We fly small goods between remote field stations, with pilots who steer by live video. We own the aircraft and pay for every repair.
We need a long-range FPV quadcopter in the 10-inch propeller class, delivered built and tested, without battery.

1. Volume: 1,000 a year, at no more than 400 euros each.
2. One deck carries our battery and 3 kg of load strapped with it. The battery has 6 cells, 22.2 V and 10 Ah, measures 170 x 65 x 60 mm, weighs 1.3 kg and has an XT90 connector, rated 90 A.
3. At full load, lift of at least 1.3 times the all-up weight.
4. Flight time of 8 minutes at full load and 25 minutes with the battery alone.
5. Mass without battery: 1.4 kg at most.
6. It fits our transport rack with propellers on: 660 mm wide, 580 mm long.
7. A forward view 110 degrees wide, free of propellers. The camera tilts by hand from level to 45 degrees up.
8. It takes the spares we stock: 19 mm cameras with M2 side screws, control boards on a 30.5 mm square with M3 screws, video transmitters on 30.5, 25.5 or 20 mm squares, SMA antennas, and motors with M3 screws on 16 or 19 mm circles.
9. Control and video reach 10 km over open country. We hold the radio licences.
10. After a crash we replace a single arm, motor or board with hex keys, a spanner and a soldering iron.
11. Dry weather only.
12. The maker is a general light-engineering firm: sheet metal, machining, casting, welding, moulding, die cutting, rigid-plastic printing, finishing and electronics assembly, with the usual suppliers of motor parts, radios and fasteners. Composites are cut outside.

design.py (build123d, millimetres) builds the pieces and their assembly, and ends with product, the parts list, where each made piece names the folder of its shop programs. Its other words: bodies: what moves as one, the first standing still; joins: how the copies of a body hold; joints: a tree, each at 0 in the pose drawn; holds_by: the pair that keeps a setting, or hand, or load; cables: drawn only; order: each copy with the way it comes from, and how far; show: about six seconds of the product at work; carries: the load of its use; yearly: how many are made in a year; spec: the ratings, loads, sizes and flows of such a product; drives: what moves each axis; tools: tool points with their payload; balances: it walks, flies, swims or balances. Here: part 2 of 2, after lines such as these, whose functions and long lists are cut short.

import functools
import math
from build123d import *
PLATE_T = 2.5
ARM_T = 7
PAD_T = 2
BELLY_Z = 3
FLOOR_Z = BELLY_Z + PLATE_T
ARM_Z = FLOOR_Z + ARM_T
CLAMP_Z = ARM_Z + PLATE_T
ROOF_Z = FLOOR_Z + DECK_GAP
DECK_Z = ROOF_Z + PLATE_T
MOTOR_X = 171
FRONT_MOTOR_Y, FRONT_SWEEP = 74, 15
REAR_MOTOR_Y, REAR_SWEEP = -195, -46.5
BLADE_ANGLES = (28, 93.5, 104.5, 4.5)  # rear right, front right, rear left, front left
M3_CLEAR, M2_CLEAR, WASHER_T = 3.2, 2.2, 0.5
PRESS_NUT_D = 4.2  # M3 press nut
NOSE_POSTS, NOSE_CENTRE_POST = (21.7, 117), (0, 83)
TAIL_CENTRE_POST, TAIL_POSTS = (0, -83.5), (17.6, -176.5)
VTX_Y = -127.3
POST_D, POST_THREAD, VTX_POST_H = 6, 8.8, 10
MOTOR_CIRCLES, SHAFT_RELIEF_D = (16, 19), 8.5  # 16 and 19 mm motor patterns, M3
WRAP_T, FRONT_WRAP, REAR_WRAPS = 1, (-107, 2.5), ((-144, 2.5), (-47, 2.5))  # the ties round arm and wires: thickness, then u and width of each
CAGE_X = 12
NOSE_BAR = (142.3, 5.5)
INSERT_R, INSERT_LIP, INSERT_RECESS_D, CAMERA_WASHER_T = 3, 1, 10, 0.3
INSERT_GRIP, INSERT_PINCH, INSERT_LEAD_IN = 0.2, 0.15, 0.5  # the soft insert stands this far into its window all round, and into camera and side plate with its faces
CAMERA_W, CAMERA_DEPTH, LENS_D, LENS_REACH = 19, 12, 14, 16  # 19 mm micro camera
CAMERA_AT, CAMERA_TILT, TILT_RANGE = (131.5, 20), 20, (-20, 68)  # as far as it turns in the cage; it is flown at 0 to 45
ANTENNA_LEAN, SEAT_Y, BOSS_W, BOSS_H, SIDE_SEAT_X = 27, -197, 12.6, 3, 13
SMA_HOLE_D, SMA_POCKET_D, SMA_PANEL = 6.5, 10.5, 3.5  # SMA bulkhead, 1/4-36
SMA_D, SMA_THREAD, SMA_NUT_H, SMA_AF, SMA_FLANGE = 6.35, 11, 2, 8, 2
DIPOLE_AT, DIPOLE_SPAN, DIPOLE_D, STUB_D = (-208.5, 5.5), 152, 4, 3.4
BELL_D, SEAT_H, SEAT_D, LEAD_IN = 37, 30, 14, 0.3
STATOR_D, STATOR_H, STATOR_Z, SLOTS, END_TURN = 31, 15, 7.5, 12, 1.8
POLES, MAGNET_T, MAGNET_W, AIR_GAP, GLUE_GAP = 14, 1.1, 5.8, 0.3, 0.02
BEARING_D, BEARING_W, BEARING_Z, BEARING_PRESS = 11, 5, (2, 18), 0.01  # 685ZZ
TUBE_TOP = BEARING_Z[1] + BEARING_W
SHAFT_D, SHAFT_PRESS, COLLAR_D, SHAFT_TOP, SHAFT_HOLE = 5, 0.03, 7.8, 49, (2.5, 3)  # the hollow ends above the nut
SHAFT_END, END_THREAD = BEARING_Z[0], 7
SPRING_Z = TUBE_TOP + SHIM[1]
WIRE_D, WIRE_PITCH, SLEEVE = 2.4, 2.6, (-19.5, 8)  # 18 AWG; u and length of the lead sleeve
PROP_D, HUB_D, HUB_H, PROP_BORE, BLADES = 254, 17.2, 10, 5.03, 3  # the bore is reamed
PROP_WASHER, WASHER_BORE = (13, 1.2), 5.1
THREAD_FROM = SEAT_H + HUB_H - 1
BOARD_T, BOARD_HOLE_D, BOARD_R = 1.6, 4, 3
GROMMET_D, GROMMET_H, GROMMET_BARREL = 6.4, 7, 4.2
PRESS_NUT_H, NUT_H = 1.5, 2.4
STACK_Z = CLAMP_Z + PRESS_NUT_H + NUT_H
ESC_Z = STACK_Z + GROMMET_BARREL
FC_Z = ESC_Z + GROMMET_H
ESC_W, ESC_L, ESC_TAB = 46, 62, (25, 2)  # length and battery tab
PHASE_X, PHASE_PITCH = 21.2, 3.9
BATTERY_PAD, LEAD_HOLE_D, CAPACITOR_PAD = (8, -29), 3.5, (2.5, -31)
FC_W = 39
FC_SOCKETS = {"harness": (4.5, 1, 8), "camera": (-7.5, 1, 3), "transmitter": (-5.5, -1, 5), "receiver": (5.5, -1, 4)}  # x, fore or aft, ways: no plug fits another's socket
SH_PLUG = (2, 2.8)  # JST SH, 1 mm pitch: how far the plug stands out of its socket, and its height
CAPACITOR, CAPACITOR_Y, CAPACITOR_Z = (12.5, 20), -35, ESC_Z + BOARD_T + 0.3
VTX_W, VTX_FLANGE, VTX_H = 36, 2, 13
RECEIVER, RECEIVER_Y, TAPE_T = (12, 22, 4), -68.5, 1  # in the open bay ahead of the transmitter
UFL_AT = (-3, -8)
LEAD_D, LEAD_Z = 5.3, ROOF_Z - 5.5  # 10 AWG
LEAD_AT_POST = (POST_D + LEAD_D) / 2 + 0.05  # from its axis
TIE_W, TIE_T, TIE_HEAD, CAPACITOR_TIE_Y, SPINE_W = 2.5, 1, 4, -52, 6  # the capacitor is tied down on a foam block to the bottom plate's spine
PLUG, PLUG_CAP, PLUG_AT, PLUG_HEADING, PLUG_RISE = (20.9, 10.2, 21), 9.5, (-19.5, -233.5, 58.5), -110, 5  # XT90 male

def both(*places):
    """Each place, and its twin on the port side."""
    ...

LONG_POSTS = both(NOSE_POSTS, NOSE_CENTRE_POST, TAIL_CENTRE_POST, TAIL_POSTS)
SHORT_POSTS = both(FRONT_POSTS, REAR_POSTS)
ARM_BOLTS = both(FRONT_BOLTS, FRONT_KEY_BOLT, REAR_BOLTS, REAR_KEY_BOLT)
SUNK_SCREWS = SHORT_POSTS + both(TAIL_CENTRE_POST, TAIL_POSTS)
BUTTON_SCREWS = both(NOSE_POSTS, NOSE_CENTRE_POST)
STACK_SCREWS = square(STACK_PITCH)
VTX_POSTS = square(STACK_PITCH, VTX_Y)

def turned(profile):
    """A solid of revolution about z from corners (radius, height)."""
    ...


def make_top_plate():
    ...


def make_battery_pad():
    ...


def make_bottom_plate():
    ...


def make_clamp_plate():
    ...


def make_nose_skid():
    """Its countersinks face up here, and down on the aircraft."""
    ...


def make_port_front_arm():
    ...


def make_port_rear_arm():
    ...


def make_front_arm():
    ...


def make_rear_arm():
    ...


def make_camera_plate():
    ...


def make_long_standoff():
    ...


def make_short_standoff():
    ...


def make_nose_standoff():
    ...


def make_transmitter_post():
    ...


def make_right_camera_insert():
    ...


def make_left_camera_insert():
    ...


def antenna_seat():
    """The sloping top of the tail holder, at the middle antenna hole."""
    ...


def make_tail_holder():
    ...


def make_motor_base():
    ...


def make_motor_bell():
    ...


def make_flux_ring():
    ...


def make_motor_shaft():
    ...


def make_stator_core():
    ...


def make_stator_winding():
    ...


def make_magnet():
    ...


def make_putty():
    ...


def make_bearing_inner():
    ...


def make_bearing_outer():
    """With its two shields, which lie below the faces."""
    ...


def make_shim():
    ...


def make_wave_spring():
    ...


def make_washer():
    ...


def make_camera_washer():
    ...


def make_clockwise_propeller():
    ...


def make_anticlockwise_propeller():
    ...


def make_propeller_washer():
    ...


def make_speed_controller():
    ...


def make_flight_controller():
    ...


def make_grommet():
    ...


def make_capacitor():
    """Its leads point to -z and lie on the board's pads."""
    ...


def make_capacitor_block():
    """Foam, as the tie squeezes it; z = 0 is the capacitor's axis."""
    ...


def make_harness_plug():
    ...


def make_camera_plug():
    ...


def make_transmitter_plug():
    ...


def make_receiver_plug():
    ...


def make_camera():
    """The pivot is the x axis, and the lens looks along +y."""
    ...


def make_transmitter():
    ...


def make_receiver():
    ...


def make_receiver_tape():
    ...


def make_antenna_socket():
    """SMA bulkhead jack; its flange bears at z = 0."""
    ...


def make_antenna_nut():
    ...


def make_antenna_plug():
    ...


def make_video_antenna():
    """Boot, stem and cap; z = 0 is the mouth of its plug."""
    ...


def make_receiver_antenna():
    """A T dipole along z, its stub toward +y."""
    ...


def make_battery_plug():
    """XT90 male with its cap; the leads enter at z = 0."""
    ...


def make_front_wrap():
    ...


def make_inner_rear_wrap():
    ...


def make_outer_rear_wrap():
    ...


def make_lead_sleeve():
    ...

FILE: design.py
def cable_tie(*bundle):
    """A tie drawn round circles (x, y, diameter), its head to one side."""
    with BuildSketch() as inside:
        for x, y, across in bundle:
            with Locations((x, y)):
                Circle(across / 2)
        make_hull()
    x, y, across = max(bundle, key=lambda circle: circle[0] + circle[2] / 2)
    with BuildPart() as tie:
        with BuildSketch():
            add(inside.sketch)
            offset(amount=TIE_T)
            with Locations((x + (across + TIE_HEAD) / 2 + TIE_T / 4, y)):
                RectangleRounded(TIE_HEAD, TIE_HEAD, 0.5)
            add(inside.sketch, mode=Mode.SUBTRACT)
        extrude(amount=TIE_W / 2, both=True)
    return tie.part


def make_capacitor_tie():
    """Round the capacitor and the bottom plate's spine."""
    return cable_tie((0, 0, CAPACITOR[0]), *((x, y, 0.6) for x, y in both((SPINE_W / 2, BELLY_Z - CAPACITOR_Z))))


def make_lead_tie():
    """The leads straddle a standoff, and this tie ahead of it takes a pull on the plug."""
    return cable_tie(*((x, y, LEAD_D) for x, y in both((LEAD_AT_POST, 0))))


# ---- Standard fasteners
def hexagon(flats, height, bore):
    corner = flats / math.sqrt(3)
    with BuildPart(mode=Mode.PRIVATE) as nut:
        with BuildSketch():
            RegularPolygon(flats / 2, 6, major_radius=False)
        extrude(amount=height)
        edge = (corner - flats / 2) * 0.8
        add(turned([(bore / 2, 0), (flats / 2 - 0.05, 0), (corner + 0.05, edge), (corner + 0.05, height - edge), (flats / 2 - 0.05, height), (bore / 2, height)]), mode=Mode.INTERSECT)
    return nut.part


def lock_nut(d, flats, hex_h, height):
    with BuildPart() as nut:
        add(hexagon(flats, hex_h, d))
        add(turned([(d / 2, hex_h), (0.47 * flats, hex_h), (0.47 * flats, height - 0.5), (0.4 * flats, height), (d / 2, height)]))
    return nut.part


def make_press_nut():
    return turned([(1.5, -0.9), (PRESS_NUT_D / 2, -0.9), (PRESS_NUT_D / 2, 0), (3.15, 0), (3.15, PRESS_NUT_H), (1.5, PRESS_NUT_H)])


HEADS = {"ISO4762 M3": ([(1.5, 0), (2.75, 0), (2.75, 2.7), (2.5, 3)], 2.5, 1.6), "ISO4762 M2": ([(1, 0), (1.9, 0), (1.9, 1.8), (1.75, 2)], 1.5, 1.1),
         "ISO7380 M3": ([(1.5, 0), (2.85, 0), (2.85, 0.25), (2.55, 0.75), (1.95, 1.3), (1.25, 1.65)], 2, 1), "ISO10642 M3": ([(1.5, -1.86), (3.36, 0)], 2, 1.3)}  # head, key, socket depth


@functools.cache
def screw(name):
    kind, length = name.split("x")
    head, key, depth = HEADS[kind]
    r, top, length = head[0][0], head[-1][1], float(length)
    with BuildPart() as part:
        add(turned([(0, -length), (r - 0.3, -length), (r, 0.3 - length), *head, (0, top)]))
        with BuildSketch(Plane.XY.offset(top)):
            RegularPolygon(key / 2, 6, major_radius=False)
        extrude(amount=-depth, mode=Mode.SUBTRACT)
    return part.part


# ---- Places
OVER = Rot(180, 0, 0)
ROTORS = ("rear right", "front right", "rear left", "front left")  # the flight controller's motors 1 to 4
HANDS = (-1, 1, 1, -1)
ARMS = [(1, REAR_MOTOR_Y, REAR_SWEEP), (1, FRONT_MOTOR_Y, FRONT_SWEEP), (-1, REAR_MOTOR_Y, REAR_SWEEP), (-1, FRONT_MOTOR_Y, FRONT_SWEEP)]
SEATS = [Location((side * MOTOR_X, y, ARM_Z), (0, 0, sweep if side > 0 else 180 - sweep)) for side, y, sweep in ARMS]
SPINS = [Location((side * MOTOR_X, y, ARM_Z), (0, 0, angle)) for (side, y, _), angle in zip(ARMS, BLADE_ANGLES)]
MOTOR_SCREWS = [seat * Rot(0, 0, 45 + 90 * k) * Pos(MOTOR_CIRCLES[1] / 2, 0, -ARM_T - WASHER_T) for seat in SEATS for k in range(4)]
SIDEWAYS = {1: Location(Plane.YZ), -1: Location(Plane((0, 0, 0), (0, -1, 0), (-1, 0, 0)))}  # z toward starboard or port
PIVOT = (0, CAMERA_AT[0], FLOOR_Z + CAMERA_AT[1])
CAMERA_PLACE = Location(PIVOT, (CAMERA_TILT, 0, 0))
SOCKET_PLACE = Pos(0, 0, FLOOR_Z) * Location(antenna_seat().offset(BOSS_H - SMA_PANEL))
ANTENNA_PLACE = SOCKET_PLACE * Pos(0, 0, SMA_THREAD - 5)
PLUG_PLACE = Pos(*PLUG_AT) * Rot(0, 0, PLUG_HEADING + 90) * Rot(90 - PLUG_RISE, 0, 0)
VTX_Z = FLOOR_Z + VTX_POST_H
ESC_TOP, FC_TOP = ESC_Z + BOARD_T, FC_Z + BOARD_T
PLUGS = {name: Location((x, end * FC_W / 2, FC_TOP), (0, 0, 90 - 90 * end)) for name, (x, end, _) in FC_SOCKETS.items()}

if __name__ == "__main__":
    camera_plate, harness_plug, shim, wave_spring, putty = make_camera_plate(), make_harness_plug(), make_shim(), make_wave_spring(), make_putty()
    long_standoff, short_standoff, post, press_nut, grommet = make_long_standoff(), make_short_standoff(), make_transmitter_post(), make_press_nut(), make_grommet()
    base, bell, flux_ring, shaft, magnet = make_motor_base(), make_motor_bell(), make_flux_ring(), make_motor_shaft(), make_magnet()
    core, winding, inner, outer, washer = make_stator_core(), make_stator_winding(), make_bearing_inner(), make_bearing_outer(), make_washer()
    clockwise, anticlockwise, prop_washer, prop_nut = make_clockwise_propeller(), make_anticlockwise_propeller(), make_propeller_washer(), lock_nut(SHAFT_D, 8, 4.7, 6.2)
    spacer_nut, stack_nut, sleeve = hexagon(5.5, NUT_H, 3), lock_nut(3, 5.5, NUT_H, 4), make_lead_sleeve()
    front_wrap, inner_wrap, outer_wrap = make_front_wrap(), make_inner_rear_wrap(), make_outer_rear_wrap()
    assembly = Compound(children=[
        Pos(0, 0, BELLY_Z) * make_bottom_plate(),  # Bottom plate-1
        Pos(0, 0, ARM_Z) * make_clamp_plate(),  # Clamp plate-1
        Pos(0, 0, ROOF_Z) * make_top_plate(),  # Top plate-1
        Pos(0, 0, DECK_Z) * make_battery_pad(),  # Battery pad-1
        Location((0, 0, BELLY_Z), (0, 180, 0)) * make_nose_skid(),  # Nose skid-1
        SEATS[1] * OVER * make_front_arm(),  # Front arm-1
        SEATS[3] * OVER * make_port_front_arm(),  # Port front arm-1
        SEATS[0] * OVER * make_rear_arm(),  # Rear arm-1
        SEATS[2] * OVER * make_port_rear_arm(),  # Port rear arm-1
        *[Pos(x, y, CLAMP_Z) * press_nut for x, y in ARM_BOLTS + STACK_SCREWS],  # Press nut
        *[Pos(x, y, BELLY_Z) * OVER * screw("ISO4762 M3x14") for x, y in ARM_BOLTS],  # Arm bolt, thread lock
        *[Pos(x, y, BELLY_Z) * OVER * screw("ISO4762 M3x18") for x, y in SHORT_POSTS],  # Standoff bolt, thread lock
        *[Pos(x, y, FLOOR_Z) * long_standoff for x, y in LONG_POSTS],  # Long standoff
        *[Pos(x, y, CLAMP_Z) * short_standoff for x, y in SHORT_POSTS],  # Short standoff
        *[Pos(x, y, FLOOR_Z) * post for x, y in VTX_POSTS],  # Transmitter post
        *[Pos(x, y, BELLY_Z) * OVER * screw("ISO4762 M3x8") for x, y in LONG_POSTS[2:]],  # Belly screw, thread lock
        *[Pos(x, y, BELLY_Z - PLATE_T) * OVER * screw("ISO10642 M3x10") for x, y in both(NOSE_POSTS)],  # Skid screw, thread lock
        *[Pos(x, y, DECK_Z) * screw("ISO10642 M3x8") for x, y in SUNK_SCREWS],  # Deck screw, thread lock
        *[Pos(x, y, DECK_Z) * screw("ISO7380 M3x8") for x, y in BUTTON_SCREWS],  # Nose deck screw, thread lock
        *[Pos(x, 0, FLOOR_Z) * SIDEWAYS[1] * camera_plate for x in (CAGE_X, -CAGE_X - PLATE_T)],  # Camera plate
        Pos(-CAGE_X, NOSE_BAR[0], FLOOR_Z + NOSE_BAR[1]) * SIDEWAYS[1] * make_nose_standoff(),  # Nose standoff-1
        *[Pos(side * (CAGE_X + PLATE_T), NOSE_BAR[0], FLOOR_Z + NOSE_BAR[1]) * SIDEWAYS[side] * screw("ISO7380 M3x8") for side in (1, -1)],  # Cage screw, thread lock
        Pos(CAMERA_W / 2 - INSERT_PINCH, *PIVOT[1:]) * SIDEWAYS[1] * make_right_camera_insert(),  # Right camera insert-1
        Pos(INSERT_PINCH - CAMERA_W / 2, *PIVOT[1:]) * SIDEWAYS[-1] * make_left_camera_insert(),  # Left camera insert-1
        CAMERA_PLACE * make_camera(),  # Camera-1
        *[Pos(side * CAGE_X, *PIVOT[1:]) * SIDEWAYS[side] * make_camera_washer() for side in (1, -1)],  # Camera washer
        *[Pos(side * (CAGE_X + CAMERA_WASHER_T), *PIVOT[1:]) * SIDEWAYS[side] * screw("ISO4762 M2x6") for side in (1, -1)],  # Camera screw
        Pos(0, 0, FLOOR_Z) * make_tail_holder(),  # Tail holder-1
        SOCKET_PLACE * make_antenna_socket(),  # Antenna socket-1
        SOCKET_PLACE * Pos(0, 0, SMA_PANEL) * make_antenna_nut(),  # Antenna nut-1
        ANTENNA_PLACE * make_antenna_plug(),  # Antenna plug-1
        ANTENNA_PLACE * make_video_antenna(),  # Video antenna-1
        Location((0, DIPOLE_AT[0], FLOOR_Z + DIPOLE_AT[1]), (0, 90, 0)) * make_receiver_antenna(),  # Receiver antenna-1
        Pos(0, VTX_Y, VTX_Z) * make_transmitter(),  # Video transmitter-1
        *[Pos(x, y, VTX_Z + VTX_FLANGE) * screw("ISO7380 M3x6") for x, y in VTX_POSTS],  # Transmitter screw, thread lock
        *[Pos(x, y, BELLY_Z) * OVER * screw("ISO7380 M3x6") for x, y in VTX_POSTS],  # Post screw, thread lock
        Pos(0, RECEIVER_Y, FLOOR_Z) * make_receiver_tape(),  # Receiver tape-1
        Pos(0, RECEIVER_Y, FLOOR_Z + TAPE_T) * make_receiver(),  # Receiver-1
        *[Pos(x, y, ARM_Z) * OVER * screw("ISO7380 M3x25") for x, y in STACK_SCREWS],  # Stack screw
        *[Pos(x, y, STACK_Z - NUT_H) * spacer_nut for x, y in STACK_SCREWS],  # Spacer nut
        *[Pos(x, y, STACK_Z + level * GROMMET_H) * grommet for level in (0, 1) for x, y in STACK_SCREWS],  # Grommet
        *[Pos(x, y, STACK_Z + 2 * GROMMET_H) * stack_nut for x, y in STACK_SCREWS],  # Stack lock nut
        Pos(0, 0, ESC_Z) * make_speed_controller(),  # Speed controller-1
        Pos(0, 0, FC_Z) * make_flight_controller(),  # Flight controller-1
        Location((0, CAPACITOR_Y, CAPACITOR_Z), (90, 0, 0)) * make_capacitor(),  # Capacitor-1
        Pos(0, CAPACITOR_TIE_Y, CAPACITOR_Z) * make_capacitor_block(),  # Capacitor block-1
        *[place * harness_plug for place in (PLUGS["harness"], Pos(0, ESC_L / 2, ESC_TOP))],  # Harness plug
        PLUGS["camera"] * make_camera_plug(),  # Camera plug-1
        PLUGS["transmitter"] * make_transmitter_plug(),  # Transmitter plug-1
        PLUGS["receiver"] * make_receiver_plug(),  # Receiver plug-1
        Location((0, CAPACITOR_TIE_Y, CAPACITOR_Z), (90, 0, 0)) * make_capacitor_tie(),  # Capacitor tie-1
        Location((0, TAIL_CENTRE_POST[1] + (POST_D + TIE_W) / 2, LEAD_Z), (90, 0, 0)) * make_lead_tie(),  # Lead tie-1
        PLUG_PLACE * make_battery_plug(),  # Battery plug-1
        *[seat * base for seat in SEATS],  # Motor base
        *[seat * core for seat in SEATS],  # Stator core
        *[seat * winding for seat in SEATS],  # Stator winding
        *[seat * Pos(0, 0, z) * outer for seat in SEATS for z in BEARING_Z],  # Bearing outer ring
        *[spin * Pos(0, 0, z) * inner for spin in SPINS for z in BEARING_Z],  # Bearing inner ring
        *[spin * shaft for spin in SPINS],  # Motor shaft
        *[spin * bell for spin in SPINS],  # Rotor bell
        *[spin * flux_ring for spin in SPINS],  # Rotor flux ring
        *[spin * Rot(0, 0, 360 * k / POLES) * magnet for spin in SPINS for k in range(0, POLES, 2)],  # North rotor magnet
        *[spin * Rot(0, 0, 360 * k / POLES) * magnet for spin in SPINS for k in range(1, POLES, 2)],  # South rotor magnet
        *[spin * Rot(0, 0, angle) * putty for spin in SPINS for angle in (0, 180)],  # Balancing putty
        *[spin * Pos(0, 0, TUBE_TOP) * shim for spin in SPINS],  # Bearing shim
        *[spin * Pos(0, 0, SPRING_Z) * wave_spring for spin in SPINS],  # Preload spring
        *[spin * Pos(0, 0, SHAFT_END - WASHER_T) * washer for spin in SPINS],  # End washer
        *[spin * Pos(0, 0, SHAFT_END - WASHER_T) * OVER * screw("ISO7380 M3x6") for spin in SPINS],  # End screw, thread lock
        *[place * washer for place in MOTOR_SCREWS],  # Motor washer
        *[place * OVER * screw("ISO4762 M3x12") for place in MOTOR_SCREWS],  # Motor screw, thread lock
        *[spin * Pos(0, 0, SEAT_H) * clockwise for spin, hand in zip(SPINS, HANDS) if hand < 0],  # Clockwise propeller
        *[spin * Pos(0, 0, SEAT_H) * anticlockwise for spin, hand in zip(SPINS, HANDS) if hand > 0],  # Anticlockwise propeller
        *[spin * Pos(0, 0, SEAT_H + HUB_H) * prop_washer for spin in SPINS],  # Prop washer
        *[spin * Pos(0, 0, SEAT_H + HUB_H + PROP_WASHER[1]) * prop_nut for spin in SPINS],  # Prop lock nut
        *[seat * Pos(SLEEVE[0], 0, 0) * sleeve for seat in SEATS],  # Lead sleeve
        *[seat * Pos(FRONT_WRAP[0], 0, 0) * front_wrap for seat in SEATS[1::2]],  # Front tie
        *[seat * Pos(REAR_WRAPS[0][0], 0, 0) * inner_wrap for seat in SEATS[::2]],  # Inner rear tie
        *[seat * Pos(REAR_WRAPS[1][0], 0, 0) * outer_wrap for seat in SEATS[::2]],  # Outer rear tie
    ])


# ---- The product
def copies(piece, count, start=1):
    return [f"{piece}-{k}" for k in range(start, start + count)]


def made(folder, material, finish, **more):
    return {"folder": folder, "material": material, "finish": finish, **more}


def thread(male, d, pitch, start, end):
    return {"male": male, "d": d, "pitch": pitch, "from": list(start), "to": list(end)}


def magnets(k):
    return [name for pole in ("North", "South") for name in copies(f"{pole} rotor magnet", POLES // 2, POLES // 2 * (k - 1) + 1)]


def rotor_parts(k):
    """What turns with rotor k (1 to 4), the propeller last."""
    propeller_copy = f"{'Anticlockwise' if HANDS[k - 1] > 0 else 'Clockwise'} propeller-{1 + (k > 2)}"
    singles = ("Motor shaft", "Rotor bell", "Rotor flux ring", "Preload spring", "Bearing shim", "End washer", "End screw, thread lock", "Prop washer", "Prop lock nut")
    return [*(f"{piece}-{k}" for piece in singles), *copies("Bearing inner ring", 2, 2 * k - 1), *magnets(k), *copies("Balancing putty", 2, 2 * k - 1), propeller_copy]


def put(names, way=None, travel=20, **more):
    return {"put": [names] if isinstance(names, str) else names, **({"from": list(way), "travel": travel} if way else {}), **more}


ABOVE, BELOW, STARBOARD, PORT, FORE, AFT = (0, 0, 1), (0, 0, -1), (1, 0, 0), (-1, 0, 0), (0, 1, 0), (0, -1, 0)
ALONG_ANTENNA = antenna_seat().z_dir


def motor_steps(k):
    """Each magnet slides into its gap of the comb. The glued bell is spun on a balancing machine, which sets the place and spread of its two dabs of putty, to G6.3."""
    low, high = ([f"Bearing outer ring-{n}", f"Bearing inner ring-{n}"] for n in (2 * k - 1, 2 * k))
    return [{"group": f"bell {k}", "steps": [put(f"Rotor bell-{k}"), put(f"Motor shaft-{k}", BELOW, 30), put(f"Rotor flux ring-{k}", BELOW, 30), *(put(name, BELOW, 25) for name in magnets(k)),
                                             put(copies("Balancing putty", 2, 2 * k - 1), BELOW, 5), put(f"Preload spring-{k}", BELOW, 25), put(f"Bearing shim-{k}", BELOW, 25)]},
            {"group": f"motor {k}", "steps": [put(f"Motor base-{k}"), put(low, BELOW, 10), put(high, ABOVE, 10), put([f"Stator core-{k}", f"Stator winding-{k}"], ABOVE, 25), put(f"@bell {k}", ABOVE, 30),
                                              put(f"End washer-{k}", BELOW, 5), put(f"End screw, thread lock-{k}", BELOW, 10)]},
            *({"group": f"motor screw {n}", "steps": [put(f"Motor screw, thread lock-{n}"), put(f"Motor washer-{n}", ABOVE, 15)]} for n in range(4 * k - 3, 4 * k + 1))]


def screwed_on(parts, screws):
    """One gripper holds each part while its screw goes in from below."""
    return [step for part, fastener in zip(parts, screws) for step in (put(part, ABOVE, 40), put(fastener, BELOW))]


def cable(d, finish, points, bodies=()):
    """A cable on the frame through points; bodies names other bodies for its first points."""
    points = [Vector(p) for p in points]
    ways = [((p - points[max(k - 1, 0)]).normalized() if k else Vector()) + ((points[k + 1] - p).normalized() if k + 1 < len(points) else Vector()) for k, p in enumerate(points)]
    return {"d": d, "finish": finish, "through": [[bodies[k] if k < len(bodies) else "frame", list(p), list(way.normalized())] for k, (p, way) in enumerate(zip(points, ways))]}


def beside(points, by):
    """A path moved sideways, to its left seen from above."""
    points = [Vector(p) for p in points]
    ways = [points[min(k + 1, len(points) - 1)] - points[max(k - 1, 0)] for k in range(len(points))]
    return [p + Vector(-way.Y, way.X).normalized() * by for p, way in zip(points, ways)]


WIRE_Z = ESC_TOP + WIRE_D / 2 + 0.1
FRONT_WIRES = [(47.5, 41, CLAMP_Z + 1.3), (38, 34.5, CLAMP_Z + 2), (32.5, 24, CLAMP_Z + 5.5), (29.5, 15, WIRE_Z - 1.5)]
REAR_WIRES = [(51.5, -71, ARM_Z + 2.8), (41, -59, CLAMP_Z + 1.8), (34.5, -43, CLAMP_Z + 2.3), (32, -27, CLAMP_Z + 5.5), (29.5, -15.5, WIRE_Z - 1.5)]


def phase_wires(side, motor_y, sweep):
    """Three wires from the winding, under the sleeve and the ties, to the speed controller's pads."""
    seat, fore = Location((MOTOR_X, motor_y, ARM_Z), (0, 0, sweep)), 1 if motor_y > 0 else -1
    wrap_u = (FRONT_WRAP if fore > 0 else REAR_WRAPS[0])[0]
    lie = WIRE_PITCH / 2
    on_top = [(-11, STATOR_Z - END_TURN - 1.7), (SLEEVE[0] + SLEEVE[1] / 2 + 0.5, lie + 0.5), (SLEEVE[0] - SLEEVE[1] / 2, lie + 0.5), (-36, lie), (-60, lie), (wrap_u + 10, lie), (wrap_u - 10, lie)]
    middle = [(seat * Pos(u, 0, z)).position for u, z in on_top] + (FRONT_WIRES if fore > 0 else REAR_WIRES)
    for phase in (-1, 0, 1):
        pad_y = fore * (1.5 + phase) * PHASE_PITCH
        path = [*beside(middle, -fore * phase * WIRE_PITCH), Vector(ESC_W / 2 + 1.7, pad_y + fore * (2.3 + 0.7 * phase), WIRE_Z), Vector(PHASE_X, pad_y, WIRE_Z)]
        yield cable(WIRE_D, "black rubber", [(side * p.X, p.Y, p.Z) for p in path])

def battery_lead(side, finish):
    z = ESC_TOP + LEAD_D / 2
    post_y = TAIL_CENTRE_POST[1]
    inside = [(*BATTERY_PAD, z), (10.3, -38, z + 2.5), (10.3, CAPACITOR_TIE_Y, LEAD_Z - 2), (8, -66, LEAD_Z - 0.5),
              (LEAD_AT_POST, post_y + 7, LEAD_Z), (LEAD_AT_POST, post_y - 2, LEAD_Z), (3, -112, LEAD_Z), (2.8, -156, LEAD_Z - 0.5)]
    inside = [(side * x, y, z) for x, y, z in inside]
    outside = beside([(-0.5, -172, ROOF_Z + 1), (-6, -187, DECK_Z + 6.5), (-12, -205, DECK_Z + 12), (-16, -222, PLUG_AT[2] - 1)], side * 3)
    return cable(LEAD_D, finish, [*inside, *outside, (PLUG_PLACE * Pos(side * 4, 0, 0)).position])


def loom(colours, points, bodies=()):
    """Thin signal wires side by side."""
    return [cable(0.9, f"{colour} plastic", beside(points, k - (len(colours) - 1) / 2), bodies) for k, colour in enumerate(colours)]


def ribbon(colours, points):
    """Wires that keep their places in x round a U-turn, so that pin 1 reaches pin 1."""
    return [cable(0.9, f"{colour} plastic", [(x + (len(colours) - 1) / 2 - k, y, z) for x, y, z in points]) for k, colour in enumerate(colours)]


def from_socket(name):
    return [(PLUGS[name] * Pos(0, SH_PLUG[0] + run, SH_PLUG[1] / 2)).position for run in (-1, 3)]


HARNESS = [*from_socket("harness"), (3, 34, FC_TOP + 1.2), (2, 37.5, FC_TOP - 0.5), (1.2, 37.5, ESC_TOP + 3.3), (0.4, 35, ESC_TOP + 1.5), (0, ESC_L / 2 + SH_PLUG[0] - 1, ESC_TOP + SH_PLUG[1] / 2)]
CAMERA_LOOM = [(CAMERA_PLACE * Pos(0, -2 - CAMERA_DEPTH / 2, -3)).position, (3, 113, 15), (-6, 98, 19), (-8, 83, 13), (-15, 65, 18), (-13, 45, 29), *from_socket("camera")[::-1]]
VTX_LOOM = [*from_socket("transmitter"), (-9, -31, FC_TOP + 4), (-16, -41, FC_TOP + 1.5), (-18, -57, 24), (-17, -80, 21), (-9, -100, 21), (-6, VTX_Y + VTX_W / 2, VTX_Z + 5)]
RECEIVER_TOP = FLOOR_Z + TAPE_T + RECEIVER[2]
RECEIVER_LOOM = [*from_socket("receiver"), (2, -38, FC_TOP + 3), (0, -54, FC_TOP + 2.5), (0, -63, 27), (0, -67, 17), (0, RECEIVER_Y + 2, RECEIVER_TOP + 3), (0, RECEIVER_Y + 6, RECEIVER_TOP + 0.5)]
VIDEO_COAX = [(0, VTX_Y - VTX_W / 2 - 3, VTX_Z + 5), (0, -165, VTX_Z + 3), (0, -178, VTX_Z + 4), (SOCKET_PLACE * Pos(0, 0, -15)).position, (SOCKET_PLACE * Pos(0, 0, -9)).position]
DIPOLE_COAX = [(UFL_AT[0], RECEIVER_Y + UFL_AT[1] - 1, RECEIVER_TOP + 0.9), (-5, TAIL_CENTRE_POST[1], RECEIVER_TOP + 0.5), (-1, -102, FLOOR_Z + 1.5), (0, -112, FLOOR_Z + 1.2), (0, -160, FLOOR_Z + 1.5), (0, -182, FLOOR_Z + DIPOLE_AT[1]), (0, DIPOLE_AT[0] + 7, FLOOR_Z + DIPOLE_AT[1])]

FRAME = ("aluminium 6061-T6", "#2c2c2c anodised")
TPU = ("TPU", "black plastic")
ARM_COPIES = ("Rear arm-1", "Front arm-1", "Port rear arm-1", "Port front arm-1")
BLACK = ("aluminium 6061-T6", "black anodised")
STATOR = "wound stator 3115 of a brushless motor, 12 slots, 900 KV, 22.2 V, 65 A peak, sensorless"
ANTENNA = "5.8 GHz antenna, 150 mm, with SMA plug"
SMA_PITCH = 25.4 / 36

product = {
    "name": "Long range FPV quadcopter drone, 10 inch",
    "yearly": 1000,
    "pieces": {
        "Bottom plate": made("bottom_plate", *FRAME),
        "Clamp plate": made("clamp_plate", *FRAME),
        "Top plate": made("top_plate", *FRAME),
        "Nose skid": made("nose_skid", *FRAME),
        "Front arm": made("front_arm", *FRAME),
        "Rear arm": made("rear_arm", *FRAME),
        "Port front arm": made("port_front_arm", *FRAME),
        "Port rear arm": made("port_rear_arm", *FRAME),
        "Camera plate": made("camera_plate", *FRAME),
        "Battery pad": made("battery_pad", "rubber", "black rubber"),
        "Long standoff": made("long_standoff", *BLACK),
        "Short standoff": made("short_standoff", *BLACK),
        "Nose standoff": made("nose_standoff", *BLACK),
        "Transmitter post": made("transmitter_post", *BLACK),
        "Right camera insert": made("right_camera_insert", *TPU),
        "Left camera insert": made("left_camera_insert", *TPU),
        "Tail holder": made("tail_holder", "PETG", "black plastic"),
        "Motor base": made("motor_base", "aluminium 6061-T6", "aluminium"),
        "Rotor bell": made("rotor_bell", "aluminium 7075-T6", "#2a2a2c anodised", inside="aluminium"),
        "Rotor flux ring": made("flux_ring", "mild steel S235", "#222224 paint"),
        "Motor shaft": made("motor_shaft", "stainless steel 420", "stainless steel", threads=[thread(True, SHAFT_D, 0.8, (0, 0, SHAFT_TOP), (0, 0, THREAD_FROM))]),
        "Clockwise propeller": made("clockwise_propeller", "PA6-GF30", "#38383a plastic"),
        "Anticlockwise propeller": made("anticlockwise_propeller", "PA6-GF30", "#38383a plastic"),
        "Prop washer": made("prop_washer", "aluminium 6061-T6", "aluminium"),
        "Speed controller": made("speed_controller", "FR4", "black plastic"),
        "Flight controller": made("flight_controller", "FR4", "black plastic"),
        "Stator core": {"bought": STATOR, "material": "electrical steel M270-35A", "finish": "#3c5a2a paint", "grams": 35},
        "Stator winding": {"bought": STATOR, "material": "copper", "finish": "copper", "grams": 20},
        **{f"{pole} rotor magnet": {"bought": f"arc magnet N52SH, {STATOR_H} x {MAGNET_W} x {MAGNET_T}, {pole.lower()} pole on the hollow face", "material": "neodymium", "finish": "nickel", "grams": 0.72} for pole in ("North", "South")},
        "Balancing putty": {"bought": "epoxy balancing putty", "material": "resin", "finish": "blue plastic", "grams": 0.01},
        "Bearing outer ring": {"bought": "BEARING 685"},
        "Bearing inner ring": {"bought": "BEARING 685"},
        "Preload spring": {"bought": "crest-to-crest wave spring 8 x 5, free height 2.8, 15 N at 1.7", "material": "spring steel", "finish": "steel", "grams": 0.1},
        "Bearing shim": {"bought": "shim ring 5 x 8 x 0.2", "material": "spring steel", "finish": "steel", "grams": 0.05},
        "End washer": {"bought": "ISO7089 M3"},
        "End screw, thread lock": {"bought": "ISO7380 M3x6"},
        "Motor screw, thread lock": {"bought": "ISO4762 M3x12"},
        "Motor washer": {"bought": "ISO7089 M3", "finish": "blackened steel"},
        "Prop lock nut": {"bought": "ISO7040 M5", "finish": "blackened steel"},
        "Press nut": {"bought": "CLINCH M3"},
        "Arm bolt, thread lock": {"bought": "ISO4762 M3x14"},
        "Standoff bolt, thread lock": {"bought": "ISO4762 M3x18"},
        "Belly screw, thread lock": {"bought": "ISO4762 M3x8"},
        "Skid screw, thread lock": {"bought": "ISO10642 M3x10"},
        "Deck screw, thread lock": {"bought": "ISO10642 M3x8", "finish": "nickel"},
        "Nose deck screw, thread lock": {"bought": "ISO7380 M3x8", "finish": "nickel"},
        "Cage screw, thread lock": {"bought": "ISO7380 M3x8", "finish": "nickel"},
        "Transmitter screw, thread lock": {"bought": "ISO7380 M3x6", "finish": "nickel"},
        "Post screw, thread lock": {"bought": "ISO7380 M3x6", "finish": "nickel"},
        "Camera washer": {"bought": "ISO7089 M2", "finish": "blackened steel"},
        "Camera screw": {"bought": "ISO4762 M2x6", "finish": "blackened steel"},
        "Stack screw": {"bought": "ISO7380 M3x25"},
        "Spacer nut": {"bought": "ISO4032 M3", "finish": "blackened steel"},
        "Stack lock nut": {"bought": "ISO10511 M3"},
        "Grommet": {"bought": "silicone stack grommet M3", "material": "silicone", "finish": "#c0281e plastic", "grams": 0.2},
        "Camera": {"bought": "FPV camera, 19 mm, 1200 TVL, 5 V 0.6 W", "material": "ABS", "finish": "black plastic", "grams": 8,
                   "threads": [thread(False, 2, 0.4, (side * CAMERA_W / 2, 0, 0), (side * (CAMERA_W / 2 - 4.5), 0, 0)) for side in (1, -1)]},
        "Video transmitter": {"bought": "5.8 GHz video transmitter with heat sink, 3 W output, 12 V", "material": "aluminium", "finish": "#1c1c1e paint", "grams": 26},
        "Receiver": {"bought": "915 MHz ELRS receiver in its sleeve, 5 V 0.5 W", "material": "FR4", "finish": "#22332a plastic", "grams": 2},
        "Receiver tape": {"bought": "double-sided foam tape, 1 mm", "material": "foam", "finish": "black rubber", "grams": 0.1},
        "Receiver antenna": {"bought": "915 MHz T dipole antenna", "material": "TPE", "finish": "black plastic", "grams": 3},
        "Antenna socket": {"bought": "SMA bulkhead jack with MMCX pigtail", "material": "brass", "finish": "brass", "grams": 3, "threads": [thread(True, SMA_D, SMA_PITCH, (0, 0, SMA_THREAD), (0, 0, 0))]},
        "Antenna nut": {"bought": "SMA panel nut 1/4-36", "material": "brass", "finish": "brass", "grams": 0.4, "threads": [thread(False, SMA_D, SMA_PITCH, (0, 0, 0), (0, 0, SMA_NUT_H))]},
        "Antenna plug": {"bought": ANTENNA, "material": "brass", "finish": "#d8cba0 paint", "grams": 2.5, "threads": [thread(False, SMA_D, SMA_PITCH, (0, 0, 0), (0, 0, 5))]},
        "Video antenna": {"bought": ANTENNA, "material": "PC", "finish": "#26282a plastic", "grams": 8},
        "Capacitor": {"bought": "polymer capacitor 1000 uF 35 V, 12 mOhm, 6 A ripple at 105 C", "material": "aluminium", "finish": "black plastic", "grams": 4},
        "Capacitor block": {"bought": "self-adhesive foam block 6 x 5 x 18", "material": "foam", "finish": "black rubber", "grams": 0.1},
        **{f"{name.capitalize()} plug": {"bought": f"JST SH plug, {ways} ways", "material": "PA6", "finish": "white plastic", "grams": 0.1} for name, (_, _, ways) in FC_SOCKETS.items()},
        "Battery plug": {"bought": "XT90 male battery plug with cap, 22.2 V 90 A", "material": "PA6", "finish": "#f5b324 plastic", "grams": 8},
        **{name: {"bought": "releasable cable tie 100 x 2.5", "material": "PA6", "finish": "black plastic", "grams": 0.2} for name in ("Capacitor tie", "Lead tie", "Front tie", "Inner rear tie", "Outer rear tie")},
        "Lead sleeve": {"bought": "heat-shrink sleeve 8 mm", "material": "rubber", "finish": "black rubber", "grams": 0.2},
    },
    "bodies": {"frame": ["Bottom plate-1"], **{f"{name} rotor": rotor_parts(k) for k, name in enumerate(ROTORS, 1)}, "camera": ["Camera-1", *copies("Camera screw", 2), *copies("Camera washer", 2)]},
    "joins": [
        *([nut, "Clamp plate-1", "press"] for nut in copies("Press nut", len(ARM_BOLTS + STACK_SCREWS))),
        ["Battery pad-1", "Top plate-1", "glue"], ["Receiver tape-1", "Bottom plate-1", "glue"], ["Receiver-1", "Receiver tape-1", "glue"],
        ["Capacitor-1", "Speed controller-1", "solder"], ["Capacitor tie-1", "Capacitor-1", "tie"], ["Receiver antenna-1", "Tail holder-1", "snap"],
        ["Capacitor block-1", "Bottom plate-1", "glue"], ["Right camera insert-1", "Camera plate-1", "press"], ["Left camera insert-1", "Camera plate-2", "press"],
        *([plate, "Bottom plate-1", "press"] for plate in copies("Camera plate", 2)),
        *([f"{tie_name}-{k}", ARM_COPIES[2 * k - 2 + fore], "tie"] for k in (1, 2) for tie_name, fore in (("Front tie", 1), ("Inner rear tie", 0), ("Outer rear tie", 0))),
        *(join for k in (1, 2, 3, 4) for join in (
            [f"Stator core-{k}", f"Motor base-{k}", "glue"], [f"Motor shaft-{k}", f"Rotor bell-{k}", "press"], [f"Rotor flux ring-{k}", f"Rotor bell-{k}", "glue"],
            *([outer_ring, f"Motor base-{k}", "press"] for outer_ring in copies("Bearing outer ring", 2, 2 * k - 1)),
            *([pole, f"Rotor flux ring-{k}", "glue"] for pole in magnets(k) + copies("Balancing putty", 2, 2 * k - 1)))),
    ],
    "joints": [
        *({"name": name, "type": "hinge", "on": "frame", "moves": f"{name} rotor", "at": [side * MOTOR_X, y, ARM_Z + TUBE_TOP / 2], "axis": [0, 0, 1]} for name, (side, y, _) in zip(ROTORS, ARMS)),
        {"name": "camera tilt", "type": "hinge", "on": "frame", "moves": "camera", "at": list(PIVOT), "axis": [1, 0, 0], "range": [a - CAMERA_TILT for a in TILT_RANGE], "holds_by": ["Right camera insert-1", "Camera-1"]},
    ],
    # 900 rpm/V is 0.0106 N m/A: 20 A lasting, 65 A at the peak, 20,000 rpm unloaded at 22.2 V. A propeller lifts 13 N at 9,000 rpm and 20 A, 39 N at 15,000 rpm and 58 A
    "drives": [{"joint": name, "by": [f"Stator core-{k}", f"Rotor flux ring-{k}"], "rated": 0.21, "peak": 0.69, "speed": 120000} for k, name in enumerate(ROTORS, 1)],
    "tools": [{"on": "Battery pad-1", "at": [0, -60, DECK_Z + PAD_T], "payload_kg": 4.3}],  # a 1.3 kg battery and 3 kg of load; they and their straps are the pilot's
    "carries": [{"on": ["Battery pad-1"], "newtons": 42}],
    "balances": True,
    # Rails. Battery: 6S, 22.2 V (25.2 V full), XT90 (90 A) and 10 AWG to the speed controller; 45 A in a hover at the rated load, 85 A at the most.
    # All four motor processors read the shunt and cut their duty back at 85 A in all, which leaves 82 N of lift, 1.5 times the laden weight. Each bridge bears its motor's 65 A peak, for a turn or a spin-up.
    # The bridges switch at 48 kHz, a quarter period apart, which leaves 10 A of ripple at 192 kHz in a loaded hover. 46 ceramic capacitors beside them
    # (195 uF at 22 V, 4 milliohm) take that, but for 3 A in the polymer capacitor at the inlet.
    # There is no fuse or switch: the flight controller watches volts and current, the radio switch disarms, and pulling the plug isolates.
    # On the speed controller: 10 V for the four gate drivers, 3.3 V for their processors. Motors 1 to 4: its bridges, three 18 AWG wires each, position from the idle phase.
    # The 8-wire harness takes battery volts and the current signal up to the flight controller, and four DShot lines down; the white wire is spare.
    # On the flight controller: 5 V 2 A for camera (3 wires) and receiver (4 wires), from the converter or from USB, each through a diode; 12 V 1 A for the transmitter (5 wires);
    # 3.3 V for processor, gyro, barometer, log and overlay.
    "cables": [
        *(wire for place in ARMS for wire in phase_wires(*place)),
        battery_lead(-1, "#d8322a plastic"), battery_lead(1, "black rubber"),
        *ribbon(("red", "black", "yellow", "white", "blue", "blue", "blue", "blue"), HARNESS),
        *loom(("yellow", "black", "red"), CAMERA_LOOM, ("camera",)),
        *loom(("red", "black", "white", "black", "yellow"), VTX_LOOM),
        *ribbon(("white", "orange", "black", "red"), RECEIVER_LOOM),
        cable(1.8, "black plastic", VIDEO_COAX), cable(1.2, "black plastic", DIPOLE_COAX),
    ],
    "order": [
        *(group for k in (1, 2, 3, 4) for group in motor_steps(k)),
        {"group": "clamp", "steps": [put("Clamp plate-1"), put(copies("Press nut", 10), ABOVE, 5), put(copies("Stack screw", 4), BELOW, 30), put(copies("Spacer nut", 4), ABOVE, 25)]},
        {"group": "speed controller", "steps": [put("Speed controller-1"), put(copies("Grommet", 4), ABOVE, 8), put("Capacitor-1", ABOVE, 10)]},
        {"group": "flight controller", "steps": [put("Flight controller-1"), put(copies("Grommet", 4, 5), ABOVE, 8)]},
        {"group": "cage", "steps": [put("Camera-1"), put("Right camera insert-1", STARBOARD, 5), put("Left camera insert-1", PORT, 5),
                                    put("Camera washer-1", STARBOARD, 5), put("Camera washer-2", PORT, 5), put("Camera screw-1", STARBOARD, 10), put("Camera screw-2", PORT, 10),
                                    put("Camera plate-1", STARBOARD, 8), put("Nose standoff-1", PORT, 30), put("Cage screw, thread lock-1", STARBOARD, 10), put("Camera plate-2", PORT, 8), put("Cage screw, thread lock-2", PORT, 10)]},
        {"group": "tail", "steps": [put("Tail holder-1"), put("Antenna socket-1", -ALONG_ANTENNA, 60), put("Antenna nut-1", ALONG_ANTENNA, 12), put("Receiver antenna-1", ABOVE, 8)]},
        # The four standoff bolts stand in the bottom plate as pins: each arm drops over one and is clocked by the flat of its root against its twin, and the clamp plate drops over all four
        put("Bottom plate-1"), put(copies("Standoff bolt, thread lock", 4), BELOW, 25), *(put(name, ABOVE) for name in ARM_COPIES), put("@clamp", ABOVE),
        *(put(name, ABOVE, 30) for name in copies("Short standoff", 4)), put(copies("Arm bolt, thread lock", 6), BELOW),
        *screwed_on(copies("Long standoff", 4, 3) + copies("Transmitter post", 4), copies("Belly screw, thread lock", 4) + copies("Post screw, thread lock", 4)),
        put("Nose skid-1", BELOW), put(copies("Skid screw, thread lock", 2), BELOW), *(put(name, ABOVE, 40) for name in copies("Long standoff", 2)),
        *(step for k in (1, 2, 3, 4) for step in (put(f"@motor {k}", ABOVE), *(put(f"@motor screw {n}", BELOW) for n in range(4 * k - 3, 4 * k + 1)))), put(copies("Lead sleeve", 4), in_place="threaded"),
        put("Capacitor block-1", ABOVE), put("@speed controller", ABOVE, 30), put(copies("Front tie", 2) + copies("Inner rear tie", 2) + copies("Outer rear tie", 2), in_place="tied"),
        put("Capacitor tie-1", in_place="tied"), put("@flight controller", ABOVE, 25), put(copies("Stack lock nut", 4), ABOVE), put(copies("Harness plug", 2), FORE, 5),
        # The dipole's cable is laid along the floor and pressed onto the receiver from above, before the transmitter and the battery leads cover its way
        put("Receiver tape-1", ABOVE, 40), put("Receiver-1", ABOVE, 40), put("Receiver plug-1", AFT, 5), put("@tail", ABOVE, 45),
        put("Video transmitter-1", ABOVE, 30), put(copies("Transmitter screw, thread lock", 4), ABOVE, 30), put("Transmitter plug-1", AFT, 5), put("Battery plug-1", AFT), put("Lead tie-1", in_place="tied"),
        put("@cage", ABOVE, 45), put("Camera plug-1", FORE, 5), put("Top plate-1", ABOVE),
        put(copies("Deck screw, thread lock", 7) + copies("Nose deck screw, thread lock", 3), ABOVE), put("Battery pad-1", ABOVE),
        put(["Antenna plug-1", "Video antenna-1"], ALONG_ANTENNA, 15),
        # The rotors run through the arms' critical speed in flight, so each propeller, a spare too, is balanced to 0.2 g mm before it is fitted
        put([rotor_parts(k)[-1] for k in (1, 2, 3, 4)], ABOVE, 25), put(copies("Prop washer", 4), ABOVE), put(copies("Prop lock nut", 4), ABOVE),
    ],
    "show": [
        {"move": {"camera tilt": -20}, "seconds": 0.6}, {"move": {"camera tilt": 15}, "seconds": 0.8},
        {"move": {name: hand * 360 for name, hand in zip(ROTORS, HANDS)}, "seconds": 1.4},
        {"move": {name: hand * 3240 for name, hand in zip(ROTORS, HANDS)}, "seconds": 3.2, "steady": True},
    ],
    "spec": {"grams": 1100, "volts": 22.2, "watts": 1780, "loads": [{"on": f"Motor base-{k}", "newtons": 40, "way": [0, 0, 1]} for k in (1, 2)], "mates": [["Clamp plate-1", "holes 30.5"]]},
}
